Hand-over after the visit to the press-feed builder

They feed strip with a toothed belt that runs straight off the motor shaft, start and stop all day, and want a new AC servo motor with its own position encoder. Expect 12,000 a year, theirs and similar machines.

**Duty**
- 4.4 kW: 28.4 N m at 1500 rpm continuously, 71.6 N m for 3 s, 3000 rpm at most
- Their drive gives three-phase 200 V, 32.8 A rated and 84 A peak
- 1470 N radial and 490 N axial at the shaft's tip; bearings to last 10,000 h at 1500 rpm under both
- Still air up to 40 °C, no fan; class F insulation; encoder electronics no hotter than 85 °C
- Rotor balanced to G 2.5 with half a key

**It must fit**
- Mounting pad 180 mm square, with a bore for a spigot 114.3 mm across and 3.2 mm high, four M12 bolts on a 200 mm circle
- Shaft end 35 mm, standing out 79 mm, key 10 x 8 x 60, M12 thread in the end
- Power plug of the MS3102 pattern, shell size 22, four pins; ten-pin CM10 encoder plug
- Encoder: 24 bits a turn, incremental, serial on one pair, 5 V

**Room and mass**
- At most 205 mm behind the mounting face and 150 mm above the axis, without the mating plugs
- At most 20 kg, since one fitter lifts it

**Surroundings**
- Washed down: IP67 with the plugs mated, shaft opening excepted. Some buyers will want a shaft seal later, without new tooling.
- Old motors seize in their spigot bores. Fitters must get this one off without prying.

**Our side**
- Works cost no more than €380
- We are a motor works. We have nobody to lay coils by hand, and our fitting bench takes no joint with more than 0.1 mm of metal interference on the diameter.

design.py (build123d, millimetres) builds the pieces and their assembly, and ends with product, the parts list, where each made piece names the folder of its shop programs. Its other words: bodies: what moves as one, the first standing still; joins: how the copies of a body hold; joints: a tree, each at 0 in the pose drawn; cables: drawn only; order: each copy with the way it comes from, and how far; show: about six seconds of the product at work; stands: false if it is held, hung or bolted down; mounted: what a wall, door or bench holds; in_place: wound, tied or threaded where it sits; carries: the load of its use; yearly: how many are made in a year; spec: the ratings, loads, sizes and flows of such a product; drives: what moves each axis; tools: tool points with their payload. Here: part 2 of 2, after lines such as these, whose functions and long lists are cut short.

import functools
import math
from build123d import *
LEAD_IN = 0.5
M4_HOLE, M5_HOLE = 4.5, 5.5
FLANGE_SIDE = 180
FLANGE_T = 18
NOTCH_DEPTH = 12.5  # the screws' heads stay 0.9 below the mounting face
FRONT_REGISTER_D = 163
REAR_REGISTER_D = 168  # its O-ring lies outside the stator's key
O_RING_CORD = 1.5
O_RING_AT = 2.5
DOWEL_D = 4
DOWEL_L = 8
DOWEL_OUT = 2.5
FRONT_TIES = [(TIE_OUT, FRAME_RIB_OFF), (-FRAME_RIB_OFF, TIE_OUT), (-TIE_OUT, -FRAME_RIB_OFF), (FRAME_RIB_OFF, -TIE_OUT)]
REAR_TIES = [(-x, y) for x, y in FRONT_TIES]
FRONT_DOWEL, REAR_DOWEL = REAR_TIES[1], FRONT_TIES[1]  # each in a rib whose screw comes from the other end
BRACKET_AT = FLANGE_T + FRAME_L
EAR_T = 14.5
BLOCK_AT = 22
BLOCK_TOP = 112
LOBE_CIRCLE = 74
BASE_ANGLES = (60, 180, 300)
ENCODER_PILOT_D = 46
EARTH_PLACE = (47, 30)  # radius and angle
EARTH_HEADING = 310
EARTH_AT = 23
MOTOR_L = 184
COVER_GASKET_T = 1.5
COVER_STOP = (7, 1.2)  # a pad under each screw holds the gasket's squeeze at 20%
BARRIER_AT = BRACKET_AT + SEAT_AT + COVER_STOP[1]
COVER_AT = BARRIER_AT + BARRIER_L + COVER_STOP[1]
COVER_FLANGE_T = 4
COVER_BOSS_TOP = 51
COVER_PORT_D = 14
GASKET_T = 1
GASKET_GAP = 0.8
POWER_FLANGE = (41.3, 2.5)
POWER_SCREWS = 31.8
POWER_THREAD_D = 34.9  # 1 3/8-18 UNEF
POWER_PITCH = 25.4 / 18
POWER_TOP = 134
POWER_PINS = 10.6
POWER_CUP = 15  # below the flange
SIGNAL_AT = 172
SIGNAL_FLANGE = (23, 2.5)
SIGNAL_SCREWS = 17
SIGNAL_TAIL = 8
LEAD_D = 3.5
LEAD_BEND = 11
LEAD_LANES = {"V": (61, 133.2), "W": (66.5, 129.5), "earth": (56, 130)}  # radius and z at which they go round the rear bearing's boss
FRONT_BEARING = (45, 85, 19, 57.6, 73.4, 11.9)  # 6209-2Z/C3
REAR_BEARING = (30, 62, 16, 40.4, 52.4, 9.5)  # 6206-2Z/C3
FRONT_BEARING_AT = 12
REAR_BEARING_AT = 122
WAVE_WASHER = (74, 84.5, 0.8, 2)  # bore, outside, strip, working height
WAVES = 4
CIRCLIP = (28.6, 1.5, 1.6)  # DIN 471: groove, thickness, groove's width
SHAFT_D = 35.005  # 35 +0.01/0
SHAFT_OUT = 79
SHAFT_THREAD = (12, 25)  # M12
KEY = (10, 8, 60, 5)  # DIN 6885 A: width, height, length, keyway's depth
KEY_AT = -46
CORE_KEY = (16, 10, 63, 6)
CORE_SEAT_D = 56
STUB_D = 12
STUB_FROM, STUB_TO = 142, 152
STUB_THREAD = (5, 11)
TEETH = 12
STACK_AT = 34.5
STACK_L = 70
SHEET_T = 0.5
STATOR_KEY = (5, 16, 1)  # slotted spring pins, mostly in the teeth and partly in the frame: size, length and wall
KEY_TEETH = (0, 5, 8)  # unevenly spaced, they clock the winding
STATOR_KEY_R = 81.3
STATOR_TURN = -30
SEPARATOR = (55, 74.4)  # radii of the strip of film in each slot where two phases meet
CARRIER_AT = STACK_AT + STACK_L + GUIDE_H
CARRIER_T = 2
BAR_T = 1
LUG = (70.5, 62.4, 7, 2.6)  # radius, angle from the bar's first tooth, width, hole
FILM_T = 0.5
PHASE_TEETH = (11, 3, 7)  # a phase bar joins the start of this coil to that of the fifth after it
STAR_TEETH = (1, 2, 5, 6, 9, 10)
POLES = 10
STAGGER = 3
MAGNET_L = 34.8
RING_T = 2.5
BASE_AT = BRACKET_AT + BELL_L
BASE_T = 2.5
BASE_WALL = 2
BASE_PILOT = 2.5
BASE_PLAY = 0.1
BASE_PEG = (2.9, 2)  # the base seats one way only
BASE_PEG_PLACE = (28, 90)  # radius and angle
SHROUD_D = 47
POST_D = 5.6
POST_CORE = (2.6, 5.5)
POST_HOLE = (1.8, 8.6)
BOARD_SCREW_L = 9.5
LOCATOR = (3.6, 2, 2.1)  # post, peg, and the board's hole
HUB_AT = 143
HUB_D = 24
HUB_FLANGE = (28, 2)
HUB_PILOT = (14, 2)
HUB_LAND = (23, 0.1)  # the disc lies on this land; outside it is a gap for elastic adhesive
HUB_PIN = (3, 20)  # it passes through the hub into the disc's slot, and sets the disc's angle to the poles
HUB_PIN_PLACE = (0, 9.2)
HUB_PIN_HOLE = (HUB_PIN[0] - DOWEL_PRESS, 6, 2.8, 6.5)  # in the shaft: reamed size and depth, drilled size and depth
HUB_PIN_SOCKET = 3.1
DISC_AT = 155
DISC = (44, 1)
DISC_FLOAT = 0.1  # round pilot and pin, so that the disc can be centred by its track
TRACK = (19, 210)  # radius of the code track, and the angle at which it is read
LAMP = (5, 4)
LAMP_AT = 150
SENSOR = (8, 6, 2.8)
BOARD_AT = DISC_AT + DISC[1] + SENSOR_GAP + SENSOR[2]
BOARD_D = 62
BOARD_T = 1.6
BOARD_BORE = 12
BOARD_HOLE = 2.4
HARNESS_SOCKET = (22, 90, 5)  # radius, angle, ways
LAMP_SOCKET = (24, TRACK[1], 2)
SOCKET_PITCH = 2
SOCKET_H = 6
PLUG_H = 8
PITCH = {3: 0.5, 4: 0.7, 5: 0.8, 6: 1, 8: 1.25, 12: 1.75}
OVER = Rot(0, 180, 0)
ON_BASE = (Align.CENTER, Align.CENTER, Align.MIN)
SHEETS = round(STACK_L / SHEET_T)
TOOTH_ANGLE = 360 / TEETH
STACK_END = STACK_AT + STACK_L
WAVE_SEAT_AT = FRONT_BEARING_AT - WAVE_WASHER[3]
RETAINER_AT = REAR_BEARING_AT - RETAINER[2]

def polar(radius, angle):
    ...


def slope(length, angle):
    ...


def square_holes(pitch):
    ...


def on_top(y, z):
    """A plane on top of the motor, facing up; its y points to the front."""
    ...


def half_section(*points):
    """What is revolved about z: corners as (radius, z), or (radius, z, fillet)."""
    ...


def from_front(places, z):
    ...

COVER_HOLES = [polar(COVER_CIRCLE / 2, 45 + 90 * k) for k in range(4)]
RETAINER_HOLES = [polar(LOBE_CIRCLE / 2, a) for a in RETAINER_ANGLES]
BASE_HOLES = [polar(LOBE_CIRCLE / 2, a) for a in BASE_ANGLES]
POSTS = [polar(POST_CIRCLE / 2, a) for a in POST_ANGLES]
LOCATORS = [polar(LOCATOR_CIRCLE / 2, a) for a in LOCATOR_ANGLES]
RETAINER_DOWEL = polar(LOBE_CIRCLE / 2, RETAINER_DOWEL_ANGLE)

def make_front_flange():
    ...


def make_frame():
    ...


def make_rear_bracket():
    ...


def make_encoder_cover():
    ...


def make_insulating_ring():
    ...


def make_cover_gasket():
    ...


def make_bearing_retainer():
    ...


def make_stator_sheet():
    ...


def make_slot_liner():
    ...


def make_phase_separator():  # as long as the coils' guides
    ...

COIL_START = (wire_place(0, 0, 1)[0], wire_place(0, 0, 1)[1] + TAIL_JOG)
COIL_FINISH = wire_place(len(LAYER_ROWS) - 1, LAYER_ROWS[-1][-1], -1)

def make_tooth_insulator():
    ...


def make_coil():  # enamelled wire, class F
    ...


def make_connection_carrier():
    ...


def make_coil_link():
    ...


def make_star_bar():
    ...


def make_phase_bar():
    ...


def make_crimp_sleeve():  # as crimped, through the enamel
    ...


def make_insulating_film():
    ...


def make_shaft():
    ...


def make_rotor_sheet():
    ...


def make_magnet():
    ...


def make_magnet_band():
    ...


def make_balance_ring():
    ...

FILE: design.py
# ---------------------------------------------------------------- encoder

def hub_outline():
    """(radius, z) along the outside, from the mouth to the face under the screw."""
    r, disc = HUB_D / 2, DISC_AT - HUB_AT
    (flange, thick), (land, gap), (pilot, high) = HUB_FLANGE, HUB_LAND, HUB_PILOT
    return [(r - 0.3, 0), (r, 0.3), (r, disc - thick), (flange / 2, disc - thick), (flange / 2, disc - gap), (land / 2 + LEAD_IN, disc - gap), (land / 2, disc),
            (pilot / 2, disc), (pilot / 2, disc + high - 0.3), (pilot / 2 - 0.3, disc + high)]


def make_encoder_hub():
    bore, floor, top = STUB_D / 2, STUB_TO - HUB_AT, hub_outline()[-1][1]
    with BuildPart() as hub:
        revolve(half_section(*hub_outline(), (0, top), (0, floor), (bore, floor, 0.2), (bore, LEAD_IN), (bore + LEAD_IN, 0)))
        Hole(M5_HOLE / 2)
        with Locations(HUB_PIN_PLACE):
            Hole(HUB_PIN_SOCKET / 2)
    return hub.part


def moulded_peg(d, length):
    with BuildPart() as peg:
        revolve(half_section((0, 0), (d / 2, 0), (d / 2 - slope(length, 0.5), length - 0.4), (d / 2 - 0.3, length), (0, length)))
    return peg.part


def make_encoder_base():
    pilot, shroud, posts, seat = (ENCODER_PILOT_D - BASE_PLAY) / 2, SHROUD_D / 2, BOARD_AT - BASE_AT, LAMP_AT - BASE_AT
    lamp = Location(polar(*TRACK), TRACK[1])
    with BuildPart() as base:
        with BuildSketch() as floor:
            Circle(BOARD_D / 2)
            with Locations([Location(polar(LOBE_CIRCLE / 2 - 5, a), a) for a in BASE_ANGLES]):
                SlotCenterToCenter(10, 8)
            fillet([v for v in floor.vertices() if abs(math.hypot(v.X, v.Y) - BOARD_D / 2) < 0.01 and v.X < BOARD_D / 2 - 0.01], 2)
            Circle(HUB_D / 2 + 0.75, mode=Mode.SUBTRACT)
            with Locations(BASE_HOLES):
                Circle(1.7, mode=Mode.SUBTRACT)
        extrude(amount=BASE_T, taper=1)
        revolve(half_section((pilot - BASE_WALL + 0.2, 0), (pilot - BASE_WALL + 0.3, -BASE_PILOT), (pilot - 0.4, -BASE_PILOT), (pilot - 0.04, 0.5 - BASE_PILOT), (pilot, 0)))
        with Locations(from_front([polar(*BASE_PEG_PLACE)], 0)):
            add(moulded_peg(*BASE_PEG))
        with BuildSketch(Plane.XY.offset(BASE_T)):  # the shroud keeps stray light off the disc; the lamp's lead leaves through its gap
            Circle(shroud + BASE_WALL)
            Circle(shroud, mode=Mode.SUBTRACT)
            with Locations(lamp):
                Rectangle(20, LAMP[0], mode=Mode.SUBTRACT)
        extrude(amount=posts - BASE_T - 2.5, taper=1)
        roots = base.edges().filter_by_position(Axis.Z, BASE_T - 0.01, BASE_T + 0.01)
        fillet([e for e in roots if shroud - 0.1 < math.hypot(e.center().X, e.center().Y) < shroud + BASE_WALL + 0.1], 0.5)
        with BuildSketch(Plane.XY.offset(BASE_T)):
            with Locations(POSTS):
                Circle(POST_D / 2)
            with Locations(LOCATORS):
                Circle(LOCATOR[0] / 2)
        extrude(amount=posts - BASE_T, taper=1)
        with Locations([(*p, posts) for p in LOCATORS]):
            add(moulded_peg(LOCATOR[1], BOARD_T + 0.4))
        with BuildSketch(Plane.XY.offset(posts)):
            with Locations(POSTS):
                Circle(POST_HOLE[0] / 2)
        extrude(amount=-POST_HOLE[1], taper=0.5, mode=Mode.SUBTRACT)
        with BuildSketch():  # the posts are cored from below as well
            with Locations(POSTS):
                Circle(POST_CORE[0] / 2)
        extrude(amount=POST_CORE[1], taper=1, mode=Mode.SUBTRACT)
        with BuildSketch(Plane.XY.offset(BASE_T)):  # the lamp's holder, cored below its ledge
            with Locations(lamp):
                RectangleRounded(LAMP[0] + 3, LAMP[0] + 3, 1)
                RectangleRounded(LAMP[0] - 2, LAMP[0] - 2, 0.5, mode=Mode.SUBTRACT)
        extrude(amount=seat + 1 - BASE_T, taper=1)
        with BuildSketch(Plane.XY.offset(seat)):
            with Locations(lamp):
                Rectangle(LAMP[0] + 0.1, LAMP[0] + 0.1)
        extrude(amount=1, taper=-5, mode=Mode.SUBTRACT)
    return base.part


def make_code_disc():
    with BuildPart() as disc:
        Cylinder(DISC[0] / 2, DISC[1], align=ON_BASE)
        Hole(HUB_PILOT[0] / 2 + DISC_FLOAT)
        with BuildSketch():
            SlotCenterPoint((0, 0), HUB_PIN_PLACE, HUB_PIN[0] + 2 * DISC_FLOAT)
            Rectangle(DISC[0], DISC[0], align=(Align.CENTER, Align.MIN), mode=Mode.INTERSECT)
        extrude(amount=DISC[1], mode=Mode.SUBTRACT)
    return disc.part


def make_encoder_board():
    with BuildPart() as board:
        Cylinder(BOARD_D / 2, BOARD_T, align=ON_BASE)
        Hole(BOARD_BORE / 2)
        with Locations(POSTS):
            Hole(BOARD_HOLE / 2)
        with Locations(LOCATORS):
            Hole(LOCATOR[2] / 2)
    return board.part


def make_lamp():
    side, high = LAMP
    with BuildPart() as lamp:
        Box(side, side, high - 1, align=ON_BASE)
        revolve(half_section((0, 0), (side / 2 - 0.5, 0), (side / 2 - 0.5, high, 0.9), (0, high)))
    return lamp.part


def make_photo_sensor():
    with BuildPart() as sensor:
        Box(*SENSOR, align=(Align.CENTER, Align.CENTER, Align.MAX))
    return sensor.part


def make_socket(ways):  # JST PH
    length = SOCKET_PITCH * (ways + 1)
    with BuildPart() as socket:
        Box(length, 4.5, SOCKET_H, align=ON_BASE)
        with Locations((0, 0, 1.5)):
            Box(length - 1, 3.5, SOCKET_H, align=ON_BASE, mode=Mode.SUBTRACT)
        with Locations((0, -2, 1.5)):  # the key's slot
            Box(1.6, 2, SOCKET_H, align=ON_BASE, mode=Mode.SUBTRACT)
    return socket.part


def make_plug(ways):  # JST PH
    with BuildPart() as plug:
        with Locations((0, 0, 1.5)):
            Box(SOCKET_PITCH * (ways + 1) - 1.05, 3.45, PLUG_H - 1.5, align=ON_BASE)
        with Locations((0, -1.7, 1.5)):
            Box(1.5, 1, PLUG_H - 1.5, align=ON_BASE)
    return plug.part


# ---------------------------------------------------------------- receptacles; the flange's underside is z = 0

def flange_outline(side, screws, bore=0):
    with BuildSketch() as outline:
        RectangleRounded(side, side, (side - screws) / 2 - 1)
        with Locations(square_holes(screws)):
            Circle(1.6, mode=Mode.SUBTRACT)
        if bore:
            Circle(bore / 2, mode=Mode.SUBTRACT)
    return outline.sketch


def make_power_receptacle():
    r, top, depth = POWER_THREAD_D / 2, POWER_TOP - BLOCK_TOP - GASKET_GAP, 0.7
    thread = [(r - depth * (k % 2), top - 2.5 - k * POWER_PITCH / 2) for k in range(20)]
    with BuildPart() as shell:
        extrude(flange_outline(POWER_FLANGE[0], POWER_SCREWS), POWER_FLANGE[1])
        revolve(half_section((0, -7), (15.5, -7), (15.5, 0), (r - depth, 0), *reversed(thread), (r - 1.2, top - 1.2), (r - 1.2, top), (r - 2.4, top), (r - 2.4, 4), (0, 4)))
        with Locations((0, r - 2.9, 4)):  # the key
            Box(1.8, 1.6, top - 5, align=ON_BASE)
        with Locations(square_holes(POWER_PINS)):
            Hole(1.8)
    return shell.part


def make_power_pin():  # size 8 contact, with a collar that keeps it in the insert, and a solder cup
    top = POWER_TOP - BLOCK_TOP - GASKET_GAP - 2.5
    with BuildPart() as pin:
        revolve(half_section((0, top), (1.8, top, 1.5), (1.8, 5), (2.5, 4.6), (2.5, 4), (1.8, 4), (1.8, -7), (3, -7), (3, -POWER_CUP), (2.2, -POWER_CUP), (2.2, -9), (0, -9)))
    return pin.part


def make_power_gasket():
    with BuildPart() as gasket:
        extrude(flange_outline(POWER_FLANGE[0], POWER_SCREWS, 32), GASKET_T)
    return gasket.part


def make_signal_receptacle():
    with BuildPart() as shell:
        extrude(flange_outline(SIGNAL_FLANGE[0], SIGNAL_SCREWS), SIGNAL_FLANGE[1])
        revolve(half_section((0, -SIGNAL_TAIL), (6.5, -SIGNAL_TAIL), (6.5, 0), (7.8, 0), (7.8, 9), (7.2, 9), (7.2, 11), (7.8, 11), (7.8, 14), (7.2, 15), (6.3, 15), (6.3, 5), (0, 5)))
        with Locations([(2.4 * (k - (n - 1) / 2), y, 5) for y, n in ((2.2, 3), (0, 4), (-2.2, 3)) for k in range(n)]):
            Cylinder(0.5, 6, align=ON_BASE)
        with Locations((0, 6.1, 5)):  # the key
            Box(1.4, 1, 9, align=ON_BASE)
    return shell.part


def make_signal_gasket():
    with BuildPart() as gasket:
        extrude(flange_outline(SIGNAL_FLANGE[0], SIGNAL_SCREWS, COVER_PORT_D), GASKET_T)
    return gasket.part


# ---------------------------------------------------------------- standard parts

def make_inner_ring(bore, outside, width, inner_land, outer_land, ball):
    with BuildPart() as ring:
        revolve(half_section((bore / 2, 0, 1), (inner_land / 2, 0, 0.4), (inner_land / 2, width, 0.4), (bore / 2, width, 1)))
        with Locations((0, 0, width / 2)):
            Torus((bore + outside) / 4, ball / 2 + 0.02, mode=Mode.SUBTRACT)
    return ring.part


def make_outer_ring(bore, outside, width, inner_land, outer_land, ball):
    lip, land, pitch = inner_land / 2 + 0.6, outer_land / 2, (bore + outside) / 4
    side = [(land, 1.2), (lip, 1.2), (lip, 0.6), (land, 0.6), (land, 0), (outside / 2, 0, 1)]
    with BuildPart() as ring:
        revolve(half_section(*side, *[(p[0], width - p[1], *p[2:]) for p in reversed(side)]))
        with Locations((0, 0, width / 2)):
            Torus(pitch, ball / 2)
    return ring.part


def make_wave_washer():
    bore, outside, strip, high = WAVE_WASHER
    wave = (high - strip) / 2
    rims = [Edge.make_spline([(*polar(d / 2, a), wave + wave * math.cos(math.radians(WAVES * a))) for a in range(0, 360, 9)], periodic=True) for d in (bore, outside)]
    with BuildPart() as washer:
        extrude(Face.make_surface_from_curves(*rims), amount=strip, dir=(0, 0, 1))
    return washer.part


def make_circlip():
    inner, back, lug, gap = CIRCLIP[0] / 2, 3.5, 5, 4.2
    with BuildPart() as ring:
        with BuildSketch():
            with Locations((0, 0.2 * back)):
                Circle(inner + 0.8 * back)
            Rectangle(gap + 8, inner + lug, align=(Align.CENTER, Align.MAX))
            Circle(inner + lug, mode=Mode.INTERSECT)
            Circle(inner, mode=Mode.SUBTRACT)
            Rectangle(gap, inner + 2 * lug, align=(Align.CENTER, Align.MAX), mode=Mode.SUBTRACT)
            with Locations((-gap, -inner - lug / 2), (gap, -inner - lug / 2)):
                Circle(1, mode=Mode.SUBTRACT)
        extrude(amount=CIRCLIP[1])
    return ring.part


def make_key(width, height, length, depth):
    with BuildPart() as key:
        with BuildSketch():
            SlotOverall(length, width)
        extrude(amount=height)
        chamfer(key.faces().sort_by(Axis.Z)[0].edges() + key.faces().sort_by(Axis.Z)[-1].edges(), 0.5)
    return key.part


def make_cap_screw(d, length):  # ISO 4762
    head, key = {3: (5.5, 2.5), 4: (7, 3), 5: (8.5, 4), 8: (13, 6)}[d]
    with BuildPart() as screw:
        revolve(half_section((0, -length), (0.4 * d, -length), (d / 2, 0.1 * d - length), (d / 2, 0), (head / 2, 0), (head / 2, 0.9 * d), (0.45 * head, d), (0, d)))
        with BuildSketch(Plane.XY.offset(d)):
            RegularPolygon(key / 2, 6, major_radius=False)
        extrude(amount=-0.55 * d, mode=Mode.SUBTRACT)
    return screw.part


def make_board_screw():
    with BuildPart() as screw:
        revolve(half_section((0, -BOARD_SCREW_L), (0.2, -BOARD_SCREW_L), (1.1, 1.75 - BOARD_SCREW_L), (1.1, 0), (2.1, 0), (2.1, 1.8, 0.9), (0, 1.8)))
        with Locations(Pos(0, 0, 1.8), Pos(0, 0, 1.8) * Rot(0, 0, 90)):
            Box(2.2, 0.5, 1.9, mode=Mode.SUBTRACT)
    return screw.part


def make_washer(bore, outside, thickness, split=False):
    with BuildPart() as washer:
        Cylinder(outside / 2, thickness, align=ON_BASE)
        Hole(bore / 2)
        if split:
            with Locations(Location((outside / 2, 0, thickness / 2), (30, 0, 0))):
                Box(outside - bore / 2, 0.15 * thickness + 0.1, 4 * thickness, mode=Mode.SUBTRACT)
    return washer.part


def make_dowel(d, length):  # ISO 2338
    r, edge = d / 2, d / 10
    with BuildPart() as dowel:
        revolve(half_section((0, 0), (r - edge, 0), (r, edge), (r, length - edge), (r - edge, length), (0, length)))
    return dowel.part


def make_spring_pin(d, length, wall):  # ISO 8752, as fitted
    r, edge = d / 2, wall / 3
    with BuildPart() as pin:
        revolve(half_section((r - wall, 0), (r - edge, 0), (r, wall), (r, length - wall), (r - edge, length), (r - wall, length)))
        Box(wall / 2, d, length, align=(Align.CENTER, Align.MAX, Align.MIN), mode=Mode.SUBTRACT)
    return pin.part


def make_o_ring(bore):
    with BuildPart() as ring:
        Torus((bore + O_RING_CORD) / 2, O_RING_CORD / 2)
    return ring.part


LUG_PALM, LUG_TUBE, LUG_END = 1.7, 4.8, 15.75


def make_earth_lug():
    with BuildPart() as lug:
        with BuildSketch():
            Circle(4.25)
            Rectangle(LUG_END - 6, LUG_TUBE - 1, align=(Align.MIN, Align.CENTER))
            Circle(2.65, mode=Mode.SUBTRACT)
        extrude(amount=LUG_PALM)
        with BuildSketch(Plane.YZ.offset(LUG_END)):
            with Locations((0, LUG_TUBE / 2 + 0.1)):
                Circle(LUG_TUBE / 2)
                Circle(1.55, mode=Mode.SUBTRACT)
        extrude(amount=-7)
    return lug.part


# ---------------------------------------------------------------- assembly

MOTOR = Location(Plane((0, 0, FLANGE_SIDE / 2), x_dir=(-1, 0, 0), z_dir=(0, 1, 0)))  # lying on its side, the shaft toward -y
PLAIN_8, SPRING_8, SPRING_5, SPRING_4, SPRING_3 = (8.4, 16, 1.6), (8.4, 14.8, 2), (5.1, 8.8, 1.6), (4.1, 7, 1.2), (3.1, 5.6, 1)


def at(z, place=(0, 0), angle=0):
    return MOTOR * Pos(*place, z) * Rot(0, 0, angle)


def tooth(k, z):
    return at(z, angle=STATOR_TURN + TOOTH_ANGLE * k)


def level(n):
    """Where the bars of level n lie in the connection ring."""
    return CARRIER_AT + CARRIER_T + n * (BAR_T + FILM_T)


def socket_place(radius, angle, ways):
    return at(BOARD_AT + BOARD_T, polar(radius, angle), angle - 90)


# Each bar's level, and the coil tails that it takes
BARS = {**{f"Coil link-{n + 1}": (0, COIL_FINISH, (2 * n, 2 * n + 1)) for n in range(TEETH // 2)}, "Star bar-1": (1, COIL_START, STAR_TEETH),
        **{f"Phase bar-{n + 1}": (2 + n, COIL_START, (k, (k + 5) % TEETH)) for n, k in enumerate(PHASE_TEETH)}}
TAILS = [(bar, n, tail, k) for bar, (n, tail, teeth) in BARS.items() for k in teeth]
POWER = MOTOR * on_top(BLOCK_TOP + GASKET_GAP, BRACKET_AT + BLOCK_AT).location
SIGNAL = MOTOR * on_top(COVER_BOSS_TOP + GASKET_GAP, SIGNAL_AT).location
EARTH = at(BRACKET_AT + EARTH_AT, polar(*EARTH_PLACE), EARTH_HEADING + 180) * OVER
UNDER = Pos(0, 0, -(GASKET_T + GASKET_GAP) / 2)
TIES = [at(NOTCH_DEPTH, p) * OVER for p in FRONT_TIES] + [at(BRACKET_AT + EAR_T, p) for p in REAR_TIES]
COVER_SEATS = [at(COVER_AT + COVER_FLANGE_T, p) for p in COVER_HOLES]
RETAINER_SEATS = [at(BASE_AT, p) for p in RETAINER_HOLES]
BASE_SEATS = [at(BASE_AT + BASE_T, p) for p in BASE_HOLES]
RECEPTACLE_SEATS = [place * Pos(*p, flange[1]) for place, flange, pitch in ((POWER, POWER_FLANGE, POWER_SCREWS), (SIGNAL, SIGNAL_FLANGE, SIGNAL_SCREWS)) for p in square_holes(pitch)]

if __name__ == "__main__":
    stator_sheet, rotor_sheet, liner, insulator, coil = make_stator_sheet(), make_rotor_sheet(), make_slot_liner(), make_tooth_insulator(), make_coil()
    link, phase_bar, film, magnet, balance_ring = make_coil_link(), make_phase_bar(), make_insulating_film(), make_magnet(), make_balance_ring()
    sleeve, dowel, power_pin, board_screw = make_crimp_sleeve(), make_dowel(DOWEL_D, DOWEL_L), make_power_pin(), make_board_screw()
    separator, stator_key, plain_8, cover_gasket = make_phase_separator(), make_spring_pin(*STATOR_KEY), make_washer(*PLAIN_8), make_cover_gasket()
    spring_8, spring_5, spring_4, spring_3 = (make_washer(*size, split=True) for size in (SPRING_8, SPRING_5, SPRING_4, SPRING_3))
    m8x25, m8x35, m4x30, m4x20, m3x10, m3x8 = (make_cap_screw(*size) for size in ((8, 25), (8, 35), (4, 30), (4, 20), (3, 10), (3, 8)))
    assembly = Compound(children=[
        at(0) * make_front_flange(),  # Front flange-1
        at(FLANGE_T) * make_frame(),  # Frame-1
        at(BRACKET_AT) * make_rear_bracket(),  # Rear bracket-1
        at(COVER_AT) * make_encoder_cover(),  # Encoder cover-1
        at(BARRIER_AT) * make_insulating_ring(),  # Insulating ring-1
        *[at(z - (COVER_GASKET_T + COVER_STOP[1]) / 2) * cover_gasket for z in (BARRIER_AT, COVER_AT)],  # Cover gasket
        at(FLANGE_T + O_RING_AT) * make_o_ring(FRONT_REGISTER_D - 2 * O_RING_CORD),  # Front O-ring-1
        at(BRACKET_AT - O_RING_AT) * make_o_ring(REAR_REGISTER_D - 2 * O_RING_CORD),  # Rear O-ring-1
        at(FLANGE_T - DOWEL_OUT, FRONT_DOWEL) * dowel,  # Dowel-1
        at(BRACKET_AT + DOWEL_OUT - DOWEL_L, REAR_DOWEL) * dowel,  # Dowel-2
        *[place * plain_8 for place in TIES],  # Washer M8
        *[place * Pos(0, 0, PLAIN_8[2]) * spring_8 for place in TIES],  # Spring washer M8
        *[place * Pos(0, 0, PLAIN_8[2] + SPRING_8[2]) * m8x25 for place in TIES[:4]],  # Flange screw
        *[place * Pos(0, 0, PLAIN_8[2] + SPRING_8[2]) * m8x35 for place in TIES[4:]],  # Bracket screw
        *[tooth(k, STACK_AT + SHEET_T * n) * stator_sheet for k in range(TEETH) for n in range(SHEETS)],  # Stator sheet
        *[tooth(k, STACK_END - STATOR_KEY[1]) * Pos(0, STATOR_KEY_R) * stator_key for k in KEY_TEETH],  # Stator key
        *[place * liner for k in range(TEETH) for place in (tooth(k, STACK_AT), tooth(k, STACK_END) * OVER)],  # Slot liner
        *[place * insulator for k in range(TEETH) for place in (tooth(k, STACK_AT) * OVER, tooth(k, STACK_END))],  # Tooth insulator
        *[tooth(k, STACK_AT) * coil for k in range(TEETH)],  # Coil
        *[tooth(k + 0.5, STACK_AT + STACK_L / 2) * Plane.YZ.location * Pos(sum(SEPARATOR) / 2, 0, -FILM_T / 2) * separator for k in range(1, TEETH, 2)],  # Phase separator
        tooth(0, CARRIER_AT) * make_connection_carrier(),  # Connection carrier-1
        *[tooth(k, level(0)) * link for k in range(0, TEETH, 2)],  # Coil link
        tooth(0, level(1)) * make_star_bar(),  # Star bar-1
        *[tooth(k, level(2 + n)) * phase_bar for n, k in enumerate(PHASE_TEETH)],  # Phase bar
        *[tooth(k, level(n)) * Pos(*tail) * sleeve for _, n, tail, k in TAILS],  # Crimp sleeve
        *[at(level(n) + BAR_T) * film for n in range(4)],  # Insulating film
        at(0) * make_shaft(),  # Shaft-1
        MOTOR * on_top(SHAFT_D / 2 - KEY[3], KEY_AT).location * Rot(0, 0, 90) * make_key(*KEY),  # Output key-1
        MOTOR * on_top(CORE_SEAT_D / 2 - CORE_KEY[3], STACK_AT + STACK_L / 2).location * Rot(0, 0, 90) * make_key(*CORE_KEY),  # Core key-1
        *[(at(STACK_AT + SHEET_T * n) if n < SHEETS / 2 else at(STACK_AT + SHEET_T * (n + 1)) * OVER) * rotor_sheet for n in range(SHEETS)],  # Rotor sheet
        *[at(z, angle=360 / POLES * k + turn) * magnet for z, turn in ((STACK_AT, STAGGER / 2), (STACK_END - MAGNET_L, -STAGGER / 2)) for k in range(POLES)],  # Magnet
        at(STACK_AT) * make_magnet_band(),  # Magnet band-1
        *[at(z) * balance_ring for z in (STACK_AT - RING_T, STACK_END)],  # Balance ring
        at(FRONT_BEARING_AT) * make_inner_ring(*FRONT_BEARING),  # Front bearing inner ring-1
        at(FRONT_BEARING_AT) * make_outer_ring(*FRONT_BEARING),  # Front bearing outer ring-1
        at(WAVE_SEAT_AT) * make_wave_washer(),  # Wave washer-1
        at(REAR_BEARING_AT) * make_inner_ring(*REAR_BEARING),  # Rear bearing inner ring-1
        at(REAR_BEARING_AT) * make_outer_ring(*REAR_BEARING),  # Rear bearing outer ring-1
        at(REAR_BEARING_AT + REAR_BEARING[2]) * make_circlip(),  # Circlip-1
        at(RETAINER_AT) * make_bearing_retainer(),  # Bearing retainer-1
        at(RETAINER_AT, RETAINER_DOWEL) * dowel,  # Dowel-3
        *[place * Pos(0, 0, SPRING_4[2]) * m4x30 for place in RETAINER_SEATS],  # Retainer screw
        EARTH * make_earth_lug(),  # Earth lug-1
        EARTH * Pos(0, 0, LUG_PALM) * spring_5,  # Spring washer M5-1
        EARTH * Pos(0, 0, LUG_PALM + SPRING_5[2]) * make_cap_screw(5, 10),  # Earth screw-1
        at(BASE_AT) * make_encoder_base(),  # Encoder base-1
        *[place * Pos(0, 0, SPRING_3[2]) * m3x8 for place in BASE_SEATS],  # Base screw
        at(LAMP_AT, polar(*TRACK), TRACK[1]) * make_lamp(),  # Lamp-1
        at(STUB_FROM - HUB_PIN_HOLE[1], HUB_PIN_PLACE) * make_dowel(*HUB_PIN),  # Hub pin-1
        at(HUB_AT) * make_encoder_hub(),  # Encoder hub-1
        at(DISC_AT) * make_code_disc(),  # Code disc-1
        at(DISC_AT + HUB_PILOT[1]) * spring_5,  # Spring washer M5-2
        at(DISC_AT + HUB_PILOT[1] + SPRING_5[2]) * make_cap_screw(5, 16),  # Hub screw-1
        at(BOARD_AT) * make_encoder_board(),  # Encoder board-1
        at(BOARD_AT, polar(*TRACK), TRACK[1] - 90) * make_photo_sensor(),  # Photo sensor-1
        socket_place(*HARNESS_SOCKET) * make_socket(HARNESS_SOCKET[2]),  # Harness socket-1
        socket_place(*HARNESS_SOCKET) * make_plug(HARNESS_SOCKET[2]),  # Harness plug-1
        socket_place(*LAMP_SOCKET) * make_socket(LAMP_SOCKET[2]),  # Lamp socket-1
        socket_place(*LAMP_SOCKET) * make_plug(LAMP_SOCKET[2]),  # Lamp plug-1
        *[at(BOARD_AT + BOARD_T, p) * board_screw for p in POSTS],  # Board screw
        *[place * spring_4 for place in COVER_SEATS + RETAINER_SEATS],  # Spring washer M4
        *[place * Pos(0, 0, SPRING_4[2]) * m4x20 for place in COVER_SEATS],  # Cover screw
        POWER * make_power_receptacle(),  # Power receptacle-1
        *[POWER * Pos(*p) * power_pin for p in square_holes(POWER_PINS)],  # Power pin
        POWER * UNDER * make_power_gasket(),  # Power gasket-1
        SIGNAL * make_signal_receptacle(),  # Signal receptacle-1
        SIGNAL * UNDER * make_signal_gasket(),  # Signal gasket-1
        *[place * spring_3 for place in RECEPTACLE_SEATS + BASE_SEATS],  # Spring washer M3
        *[place * Pos(0, 0, SPRING_3[2]) * m3x10 for place in RECEPTACLE_SEATS],  # Receptacle screw
    ])


def spot(x, y, z):
    """A point on the motor, in the product's frame."""
    return [-x, z, y + FLANGE_SIDE / 2]


def way(x, y, z=0):
    return [-x, z, y]


def copies(name, count):
    return [f"{name}-{n + 1}" for n in range(count)]


def sheets_of(k):
    return copies("Stator sheet", TEETH * SHEETS)[k * SHEETS:(k + 1) * SHEETS]


def put(names, side, travel):
    return {"put": [names] if isinstance(names, str) else names, "from": side, "travel": travel}


def group(name, first, *steps):
    return {"group": name, "steps": [{"put": [first]}, *steps]}


def made(folder, material, finish, **more):
    return {"folder": folder, "material": material, "finish": finish, **more}


def bought(name, material, finish, grams, **more):
    return {"bought": name, "material": material, "finish": finish, "grams": grams, **more}


def tooth_steps(k):
    beside = STATOR_TURN + TOOTH_ANGLE * k
    return group(f"tooth {k + 1}", sheets_of(k)[0], *[put(sheet, REAR, 5) for sheet in sheets_of(k)[1:]],
                 put(f"Tooth insulator-{2 * k + 1}", FRONT, 10), put(f"Tooth insulator-{2 * k + 2}", REAR, 10),
                 put(f"Slot liner-{2 * k + 1}", way(*polar(1, beside)), 20), put(f"Slot liner-{2 * k + 2}", way(*polar(-1, beside)), 20),
                 {"put": [f"Coil-{k + 1}"], "in_place": "wound"})


def lead(colour, d, *points):
    return {"d": d, "finish": colour, "through": [["stator", spot(*p), way(*heading)] for p, heading in points]}


def cup(n):
    """Where a lead enters the solder cup of power pin n."""
    x, y = square_holes(POWER_PINS)[n]
    return (x, BLOCK_TOP + GASKET_GAP - POWER_CUP + 2, BRACKET_AT + BLOCK_AT - y), (0, 1, 0)


def bend(start, heading, toward, angle):
    """Points and headings along a bend of a lead, after its start."""
    start, heading, toward, steps = Vector(start), Vector(heading), Vector(toward), math.ceil(angle / 30)
    return [(tuple(start + (heading * sin + toward * (1 - cos)) * LEAD_BEND), tuple(heading * cos + toward * sin))
            for cos, sin in (polar(1, angle * (k + 1) / steps) for k in range(steps))]


def lug(n, toward):
    """A lead rises from phase bar n, and bends over toward that angle."""
    start = (*polar(LUG[0], LUG_ANGLES[n]), level(2 + n) + BAR_T), (0, 0, 1)
    return [start, *bend(*start, polar(1, toward), 90)]


def hairpin(points, toward, angle):
    return [*points, *bend(*points[-1], polar(1, toward), angle)]


def round_bracket(radius, angle, z, sense):
    return (*polar(radius, angle), z), (*polar(sense, angle + 90), 0)


def lane(name, first, last):
    """A lead's way round the rear bearing's boss, between two angles."""
    (radius, z), sense = LEAD_LANES[name], 1 if last > first else -1
    return [round_bracket(radius, angle, z, sense) for angle in range(first, last + sense, 30 * sense)]


FRONT, REAR, UP = way(0, 0, -1), way(0, 0, 1), way(0, 1)
LUG_ANGLES = [(90 + LUG[1] + STATOR_TURN + TOOTH_ANGLE * k) % 360 for k in PHASE_TEETH]

ROTOR_SHEETS, MAGNETS, FILMS = copies("Rotor sheet", SHEETS), copies("Magnet", 2 * POLES), copies("Insulating film", 4)
SLEEVES, SEPARATORS, STATOR_KEYS = copies("Crimp sleeve", len(TAILS)), copies("Phase separator", TEETH // 2), copies("Stator key", len(KEY_TEETH))
BAR_LEVELS = ["Star bar-1", *copies("Phase bar", 3)]
EARTH_MOUTH = (*(a + b for a, b in zip(polar(*EARTH_PLACE), polar(LUG_END, EARTH_HEADING))), BRACKET_AT + EARTH_AT - LUG_TUBE / 2)
PAINT, PAINTED_STEEL = "#34343c paint", "blackened steel"
FRONT_UNIT, REAR_UNIT = "deep groove ball bearing 6209-2Z/C3, 45 x 85 x 19, C 33 kN", "deep groove ball bearing 6206-2Z/C3, 30 x 62 x 16, C 20 kN"
POWER_UNIT = "box receptacle CE05-2A22-22PD, MS3102 pattern, 4 pins, 46 A, 500 V, IP67"

product = {
    "name": "AC servo motor, 4.4 kW, 180 mm flange",
    "yearly": 12000,
    "pieces": {
        "Front flange": made("front_flange", "aluminium A380", "aluminium", inside="black paint"),  # painted, but for its turned faces
        "Frame": made("frame", "aluminium 6063-T6", PAINT),
        "Rear bracket": made("rear_bracket", "aluminium A380", PAINT),
        "Encoder cover": made("encoder_cover", "aluminium A380", PAINT),
        "Insulating ring": made("insulating_ring", "PPS-GF40", "black plastic"),
        "Cover gasket": made("cover_gasket", "rubber NBR", "black rubber"),
        "Bearing retainer": made("bearing_retainer", "mild steel S235", "zinc steel"),
        "Stator sheet": made("stator_sheet", "electrical steel M400-50A", "grey steel"),
        "Slot liner": made("slot_liner", "PET", "white plastic"),  # liners, separators and films are a class F laminate of polyester and aramid paper
        "Phase separator": made("phase_separator", "PET", "white plastic"),
        "Tooth insulator": made("tooth_insulator", "PPS-GF40", "black plastic"),
        "Coil": made("coil", "copper", "copper", flexible=True),  # enamelled wire: pliant while it is wound, rigid once it is varnished
        "Connection carrier": made("connection_carrier", "PPS-GF40", "black plastic"),
        "Coil link": made("coil_link", "copper", "copper"),
        "Star bar": made("star_bar", "copper", "copper"),
        "Phase bar": made("phase_bar", "copper", "copper"),
        "Insulating film": made("insulating_film", "PET", "white plastic"),
        "Shaft": made("shaft", "steel C45", "bright steel",
                      threads=[{"male": False, "d": d, "pitch": PITCH[d], "from": [0, 0, end], "to": [0, 0, end + inward * depth]}
                               for (d, depth), end, inward in ((SHAFT_THREAD, -SHAFT_OUT, 1), (STUB_THREAD, STUB_TO, -1))]),
        "Rotor sheet": made("rotor_sheet", "electrical steel M400-50A", "grey steel"),
        "Balance ring": made("balance_ring", "stainless steel 304", "stainless steel"),
        "Encoder hub": made("encoder_hub", "stainless steel 430", "stainless steel"),  # it grows with heat much as the glass does
        "Encoder base": made("encoder_base", "PPS-GF40", "black plastic"),
        "Encoder board": made("encoder_board", "FR4", "green"),
        "Crimp sleeve": bought("serrated crimp sleeve for enamelled wire 1.8, 2.6 x 5, 25 A", "copper, tinned", "tin", 0.12),
        "Magnet": bought("arc magnet NdFeB N45SH, 26.8 x 34.8 x 5, nickel plated", "neodymium", "nickel", 32),
        "Magnet band": bought("resin-impregnated glass-fibre banding tape 0.3, class H", "glass fibre", "#d8cf9a plastic", 13),
        "Front bearing inner ring": bought(FRONT_UNIT, "bearing steel 100Cr6", "bright steel", 130),
        "Front bearing outer ring": bought(FRONT_UNIT, "bearing steel 100Cr6", "bright steel", 290),
        "Rear bearing inner ring": bought(REAR_UNIT, "bearing steel 100Cr6", "bright steel", 60),
        "Rear bearing outer ring": bought(REAR_UNIT, "bearing steel 100Cr6", "bright steel", 140),
        "Wave washer": bought("wave spring washer for bearing 6209, 84.5 x 74 x 0.8, 4 waves, free height 3.5, 200 N at 2", "spring steel", "bright steel", 9),
        "Circlip": bought("shaft circlip DIN 471 30 x 1.5, groove 28.6 x 1.6", "spring steel", "blackened spring steel", 3.2, flexible=True),
        "Output key": bought("parallel key DIN6885 A 10 x 8 x 60, steel C45", "steel C45", "bright steel", 36),
        "Core key": bought("parallel key DIN6885 A 16 x 10 x 63, steel C45", "steel C45", "bright steel", 75),
        "Front O-ring": {"bought": "ORING 160x1.5", "material": "rubber FKM"},
        "Rear O-ring": {"bought": "ORING 165x1.5", "material": "rubber FKM"},
        "Dowel": {"bought": "ISO2338 4x8"},
        "Stator key": bought("slotted spring pin ISO 8752 5 x 16, 5.5 across when free", "spring steel", "blackened spring steel", 1.5),
        "Hub pin": {"bought": "ISO2338 3x20"},
        "Flange screw": {"bought": "ISO4762 M8x25", "finish": PAINTED_STEEL},
        "Bracket screw": {"bought": "ISO4762 M8x35", "finish": PAINT},
        "Washer M8": {"bought": "ISO7089 M8", "finish": PAINTED_STEEL},
        "Spring washer M8": bought("spring lock washer M8, DIN 127 B, 8.1 x 14.8 x 2", "spring steel", PAINTED_STEEL, 1.6),
        "Spring washer M5": bought("spring lock washer M5, DIN 7980, square section, 5.1 x 8.8 x 1.6", "zinc steel", "zinc steel", 0.4),
        "Spring washer M4": bought("spring lock washer M4, DIN 7980, square section, 4.1 x 7 x 1.2", "spring steel", PAINTED_STEEL, 0.2),
        "Spring washer M3": bought("spring lock washer M3, DIN 7980, square section, 3.1 x 5.6 x 1", "spring steel", PAINTED_STEEL, 0.1),
        "Retainer screw": {"bought": "ISO4762 M4x30"},  # tightened to 1.5 N m
        "Cover screw": {"bought": "ISO4762 M4x20", "material": "stainless steel 304", "finish": "stainless steel"},  # A2-70 carries little heat, and earths the cover; 1 N m
        "Receptacle screw": {"bought": "ISO4762 M3x10", "finish": PAINTED_STEEL},  # 0.45 N m squeezes the gaskets by 20%
        "Base screw": {"bought": "ISO4762 M3x8"},
        "Hub screw": {"bought": "ISO4762 M5x16"},
        "Earth screw": {"bought": "ISO4762 M5x10"},
        "Board screw": {"bought": "TAPPING 2.2x9.5"},
        "Earth lug": bought("bare ring terminal 4 mm2, M5", "copper, tinned", "tin", 1.5),
        "Code disc": bought("glass code disc 44 x 14.2 x 1 with key slot, 1024 chromium lines, index and three tracks for 10 poles", "glass", "chrome", 3.4),
        "Lamp": bought("collimated infrared LED 850 nm, 1.5 V 20 mA, with lead", "plastic", "clear", 0.2),
        "Photo sensor": bought("phased photodiode array, gap 0.3 to 1.5, offset to 0.2: sine and cosine in opposed pairs, index and three pole signals, 3.3 V",
                               "glass", "#3a3a48 plastic", 0.3),
        "Harness socket": bought("connector JST PH, 5 ways, header and plug, 2 A", "PA6", "white plastic", 0.3),
        "Harness plug": bought("connector JST PH, 5 ways, header and plug, 2 A", "PA6", "orange plastic", 0.3),
        "Lamp socket": bought("connector JST PH, 2 ways, header and plug, 2 A", "PA6", "white plastic", 0.15),
        "Lamp plug": bought("connector JST PH, 2 ways, header and plug, 2 A", "PA6", "white plastic", 0.15),
        "Power receptacle": bought(POWER_UNIT, "aluminium", "black paint", 34),
        "Power pin": bought(POWER_UNIT, "brass", "silver", 3.3),
        "Power gasket": bought("flange gasket for shell size 22, 1 thick", "rubber NBR", "black rubber", 1),
        "Signal receptacle": bought("encoder receptacle CM10-R10P, 10 pins, 3 A, IP67", "zinc", "nickel", 14),
        "Signal gasket": bought("flange gasket for CM10, 1 thick", "rubber NBR", "black rubber", 0.4),
    },
    "bodies": {
        "stator": ["Frame-1"],
        "rotor": ["Shaft-1", "Output key-1", "Core key-1", *ROTOR_SHEETS, *MAGNETS, "Magnet band-1", *copies("Balance ring", 2), "Front bearing inner ring-1",
                  "Rear bearing inner ring-1", "Circlip-1", "Hub pin-1", "Encoder hub-1", "Code disc-1", "Spring washer M5-2", "Hub screw-1"],
    },
    "joins": [
        # the sheets' bonding varnish is cured in the stack
        *[[a, b, "glue"] for stack in (*map(sheets_of, range(TEETH)), ROTOR_SHEETS) for a, b in zip(stack, stack[1:])],
        *[[sheets_of(k)[SHEETS // 2], sheets_of((k + 1) % TEETH)[SHEETS // 2], "glue"] for k in range(TEETH)],
        *[[sheets_of(k)[SHEETS // 2], "Frame-1", "glue"] for k in range(TEETH)],
        *[[name, sheets_of(k)[-SHEETS // 10], "glue"] for name, k in zip(STATOR_KEYS, KEY_TEETH)],
        # insulators, liners, coils, separators, carrier and films are bonded all over by the stator's dip in varnish
        *[[f"Tooth insulator-{2 * k + 1 + end}", sheets_of(k)[-end], "glue"] for k in range(TEETH) for end in (0, 1)],
        *[[f"Slot liner-{2 * k + side}", sheets_of(k)[SHEETS // 2], "glue"] for k in range(TEETH) for side in (1, 2)],
        *[[f"Coil-{k + 1}", f"Slot liner-{2 * k + 1}", "glue"] for k in range(TEETH)],
        *[[name, f"Coil-{(2 * n + 3) % TEETH}", "glue"] for n, name in enumerate(SEPARATORS)],
        *[["Connection carrier-1", f"Tooth insulator-{2 * k + 2}", "glue"] for k in range(0, TEETH, 3)],
        *[[film_copy, bar, "glue"] for film_copy, bar in zip(FILMS, BAR_LEVELS)],
        # sleeves and phase leads are fixed in the bars with high-melting solder beforehand, so that no heat comes near the wound stator
        *[join for name, (bar, _, _, k) in zip(SLEEVES, TAILS) for join in ([name, bar, "solder"], [name, f"Coil-{k + 1}", "crimp"])],
        [ROTOR_SHEETS[SHEETS // 2], "Shaft-1", "glue"],
        *[[MAGNETS[n], ROTOR_SHEETS[(1 + n // POLES * 2) * SHEETS // 4], "glue"] for n in range(2 * POLES)],
        ["Magnet band-1", "Magnet-1", "tie"],  # wound under tension over all magnets and cured
        *[[f"Balance ring-{end + 1}", ROTOR_SHEETS[-end], "glue"] for end in (0, 1)],  # heat halves the rings' press fit
        *[[name, "Shaft-1", "press"] for name in (*copies("Balance ring", 2), "Front bearing inner ring-1", "Rear bearing inner ring-1", "Output key-1", "Core key-1", "Hub pin-1")],
        *[[name, "Frame-1", "press"] for name in copies("Dowel", 2)],
        ["Dowel-3", "Bearing retainer-1", "press"],
        ["Code disc-1", "Encoder hub-1", "glue"],
        ["Lamp-1", "Encoder base-1", "glue"],
        *[[name, "Encoder board-1", "solder"] for name in ("Photo sensor-1", "Harness socket-1", "Lamp socket-1")],
    ],
    "joints": [{"name": "shaft", "type": "hinge", "on": "stator", "moves": "rotor", "at": spot(0, 0, FRONT_BEARING_AT + FRONT_BEARING[2] / 2), "axis": FRONT}],
    # 60 turns in series a phase give 0.93 N m an ampere with the magnets at 90 C: 30 N m at 32.8 A and 73 N m at 84 A; 3000 rpm at most.
    "drives": [{"joint": "shaft", "by": ["Coil-1", "Magnet-1"], "rated": 28.4, "peak": 71.6, "speed": 18000, "brake": False}],
    "tools": [{"on": "Shaft-1", "at": spot(0, 0, -SHAFT_OUT), "payload_kg": 150}],
    # Power: 3 x 200 V from the drive, 32.8 A rated and 84 A for 3 s; pins A, B, C by 4 mm2 PTFE leads to phase bars U, V, W; pin D to the earth screw.
    # Each has 50 or more of slack for lifting the receptacle: U in a hairpin under the well, the others by going the long way round the bearing's boss, and wide of it.
    # Encoder: 5 V, 0.15 A from the drive; the harness takes 5 V, 0 V, the data pair and the screen from the signal receptacle to the board,
    # in a loop that lets it be plugged in with the cover off. A TVS array at the board's socket guards the data pair.
    # Lamp: 20 to 30 mA from the board's 3.3 V, by its own lead, regulated for steady light. Fuses, overload protection and the torque-off stop are the drive's.
    "cables": [
        lead("red plastic", LEAD_D, *hairpin(lug(0, 240), 330, 210), ((7, 76, 133.2), (-0.2, 1, -0.1)), cup(0)),
        lead("white plastic", LEAD_D, *lug(1, 310), round_bracket(65, 240, 133.2, 1), *lane("V", 270, 420),
             ((16, 65, 136), (-0.6, 0.8, 0.15)), ((9, 81, 137.2), (-0.3, 1, 0)), cup(3)),
        lead("blue plastic", LEAD_D, *lug(2, 235), round_bracket(68, 300, 132.5, -1), *lane("W", 270, 150), ((-33, 57, 133), (0.85, 0.5, 0.15)),
             ((-15, 69, 137), (0.6, 0.8, 0.05)), ((-8, 82, 137.2), (0.3, 1, 0)), cup(2)),
        lead("green plastic", LEAD_D, (EARTH_MOUTH, (*polar(1, EARTH_HEADING), 0)), *lane("earth", 340, 130), ((-16, 62, 132), (0.5, 0.85, 0.1)), ((-9, 78, 132), (0.3, 1, -0.15)), cup(1)),
        lead("black plastic", 2.5, ((*polar(*HARNESS_SOCKET[:2]), BOARD_AT + BOARD_T + PLUG_H), (0, 0, 1)), ((-12, 24, 177), (-1, 0, 0)),
             *[round_bracket(28, angle, 177, 1) for angle in (170, 225, 280, 335, 30)], ((8, 29, 174), (-1, 0.4, -0.2)),
             ((0, COVER_BOSS_TOP + GASKET_GAP - SIGNAL_TAIL, SIGNAL_AT), (0, 1, 0))),
        lead("orange plastic", 0.8, ((*polar(TRACK[0] + LAMP[0] / 2, TRACK[1]), LAMP_AT + 2), (*polar(1, TRACK[1]), 0)), ((*polar(BOARD_D / 2 + 3, TRACK[1]), BOARD_AT + 2), (0, 0, 1)),
             ((*polar(BOARD_D / 2 - 2, TRACK[1]), BOARD_AT + 14), (*polar(-1, TRACK[1]), 0)), ((*polar(*LAMP_SOCKET[:2]), BOARD_AT + BOARD_T + PLUG_H), (0, 0, -1))),
    ],
    "order": [
        *[tooth_steps(k) for k in range(TEETH)],
        *[group(f"sleeved {bar}", bar, put([name for name, tail in zip(SLEEVES, TAILS) if tail[0] == bar], REAR, 10)) for bar in BARS],
        group("wound stator", "@tooth 1", *[put(f"@tooth {k + 1}", REAR, 120) for k in range(1, TEETH)], put(STATOR_KEYS, REAR, 40), put(SEPARATORS, REAR, 110),
              put("Connection carrier-1", REAR, 20), *[put(f"@sleeved {bar}", REAR, 20) for bar in copies("Coil link", 6)],
              *[put(name, REAR, 20) for film_copy, bar in zip(FILMS, BAR_LEVELS) for name in (film_copy, f"@sleeved {bar}")]),
        group("retainer", "Bearing retainer-1", put("Dowel-3", REAR, 10)),
        group("rotor", "Shaft-1", put("Balance ring-1", FRONT, 130), put("Core key-1", UP, 20), *[put(sheet, REAR, 130) for sheet in ROTOR_SHEETS],
              *[put(MAGNETS[n], way(*polar(1, 90 + 360 / POLES * n)), 20) for n in range(2 * POLES)], {"put": ["Magnet band-1"], "in_place": "wound"},
              put("Balance ring-2", REAR, 60), put(["Front bearing inner ring-1", "Front bearing outer ring-1"], FRONT, 130), put("@retainer", REAR, 50),
              put(["Rear bearing inner ring-1", "Rear bearing outer ring-1"], REAR, 50), put("Circlip-1", REAR, 20), put("Hub pin-1", REAR, 20)),
        group("rear end", "Rear bracket-1", put("Rear O-ring-1", FRONT, 20), put("Earth lug-1", FRONT, 40), put("Spring washer M5-1", FRONT, 40), put("Earth screw-1", FRONT, 50)),
        # the bracket goes onto the rotor on the bench, where the retainer is in view and a gripper turns its dowel into the socket
        group("rotor and bracket", "@rotor", put("@rear end", REAR, 50), put(copies("Spring washer M4", 7)[4:], REAR, 40), put(copies("Retainer screw", 3), REAR, 40)),
        group("front end", "Front flange-1", put("Front O-ring-1", REAR, 20), put("Wave washer-1", REAR, 30)),
        group("power receptacle", "Power gasket-1", put(["Power receptacle-1", *copies("Power pin", 4)], UP, 30)),
        group("board", "Encoder board-1", put("Photo sensor-1", FRONT, 10), put(["Harness socket-1", "Lamp socket-1"], REAR, 10)),
        group("cover", "Encoder cover-1", put("Signal gasket-1", UP, 10), put("Signal receptacle-1", UP, 20), put(copies("Spring washer M3", 8)[4:], UP, 20),
              put(copies("Receptacle screw", 8)[4:], UP, 20)),
        {"put": ["Frame-1"]},
        # the stator, at 150 C and coated with the epoxy, goes into the frame at 180 C; without cooling, both go into the oven for 2 h at 150 C
        put("@wound stator", REAR, 110),
        put("Dowel-1", FRONT, 10),
        put("Dowel-2", REAR, 10),
        put("@rotor and bracket", REAR, 220),  # on a guide, against the magnets' pull; the four leads are fed up the well before the bracket closes
        *[put(names, REAR, 50) for names in (copies("Washer M8", 8)[4:], copies("Spring washer M8", 8)[4:], copies("Bracket screw", 4))],
        put("@front end", FRONT, 120),
        *[put(names, FRONT, 40) for names in (copies("Washer M8", 4), copies("Spring washer M8", 4), copies("Flange screw", 4))],
        # the leads are soldered and sleeved with the receptacle 45 above its seat
        *[put(names, UP, 45) for names in ("@power receptacle", copies("Spring washer M3", 4), copies("Receptacle screw", 4))],
        *[put(names, REAR, 30) for names in ("Encoder base-1", copies("Spring washer M3", 11)[8:], copies("Base screw", 3), "Lamp-1")],
        *[put(name, REAR, 30) for name in ("Encoder hub-1", "Spring washer M5-2", "Hub screw-1")],
        put("Code disc-1", REAR, 30),  # centred by its track within 0.002 (22 seconds of arc) as the shaft turns in its bearings, and then cured
        # keys, dowels and pegs set the tracks to the winding within 2 degrees; the rest is measured against the back EMF and stored on the board,
        # as is the error round one turn against a master encoder
        *[put(names, REAR, 30) for names in ("@board", copies("Board screw", 3), ["Harness plug-1", "Lamp plug-1"], "Cover gasket-1", "Insulating ring-1", "Cover gasket-2")],
        *[put(names, REAR, 50) for names in ("@cover", copies("Spring washer M4", 4), copies("Cover screw", 4))],
        put("Output key-1", UP, 20),
    ],
    "show": [{"move": {"shaft": 90}, "seconds": 1}, {"move": {"shaft": -90}, "seconds": 1.2}, {"move": {"shaft": 1080}, "seconds": 3, "steady": True},
             {"move": {"shaft": 1260}, "seconds": 0.8}],
    "carries": [{"on": ["Shaft-1"], "newtons": 1470}],
    "stands": False,
    "mounted": ["Front flange-1"],
    "spec": {
        "size": [FLANGE_SIDE, MOTOR_L + SHAFT_OUT, FLANGE_SIDE / 2 + POWER_TOP],
        "grams": 17500,
        "volts": 200,
        "watts": 4400,
        "ip": 67,  # apart from the shaft's opening, with both plugs mated
        "mates": [["Front flange-1", "PCD 200"], ["Shaft-1", "M12"]],
        "loads": [{"on": "Shaft-1", "newtons": 1470, "way": [0, 0, -1], "at": spot(0, 0, -SHAFT_OUT)},
                  {"on": "Shaft-1", "newtons": 490, "way": REAR, "at": spot(0, 0, -SHAFT_OUT)}, {"joint": "shaft", "newton_metres": 71.6}],
    },
}
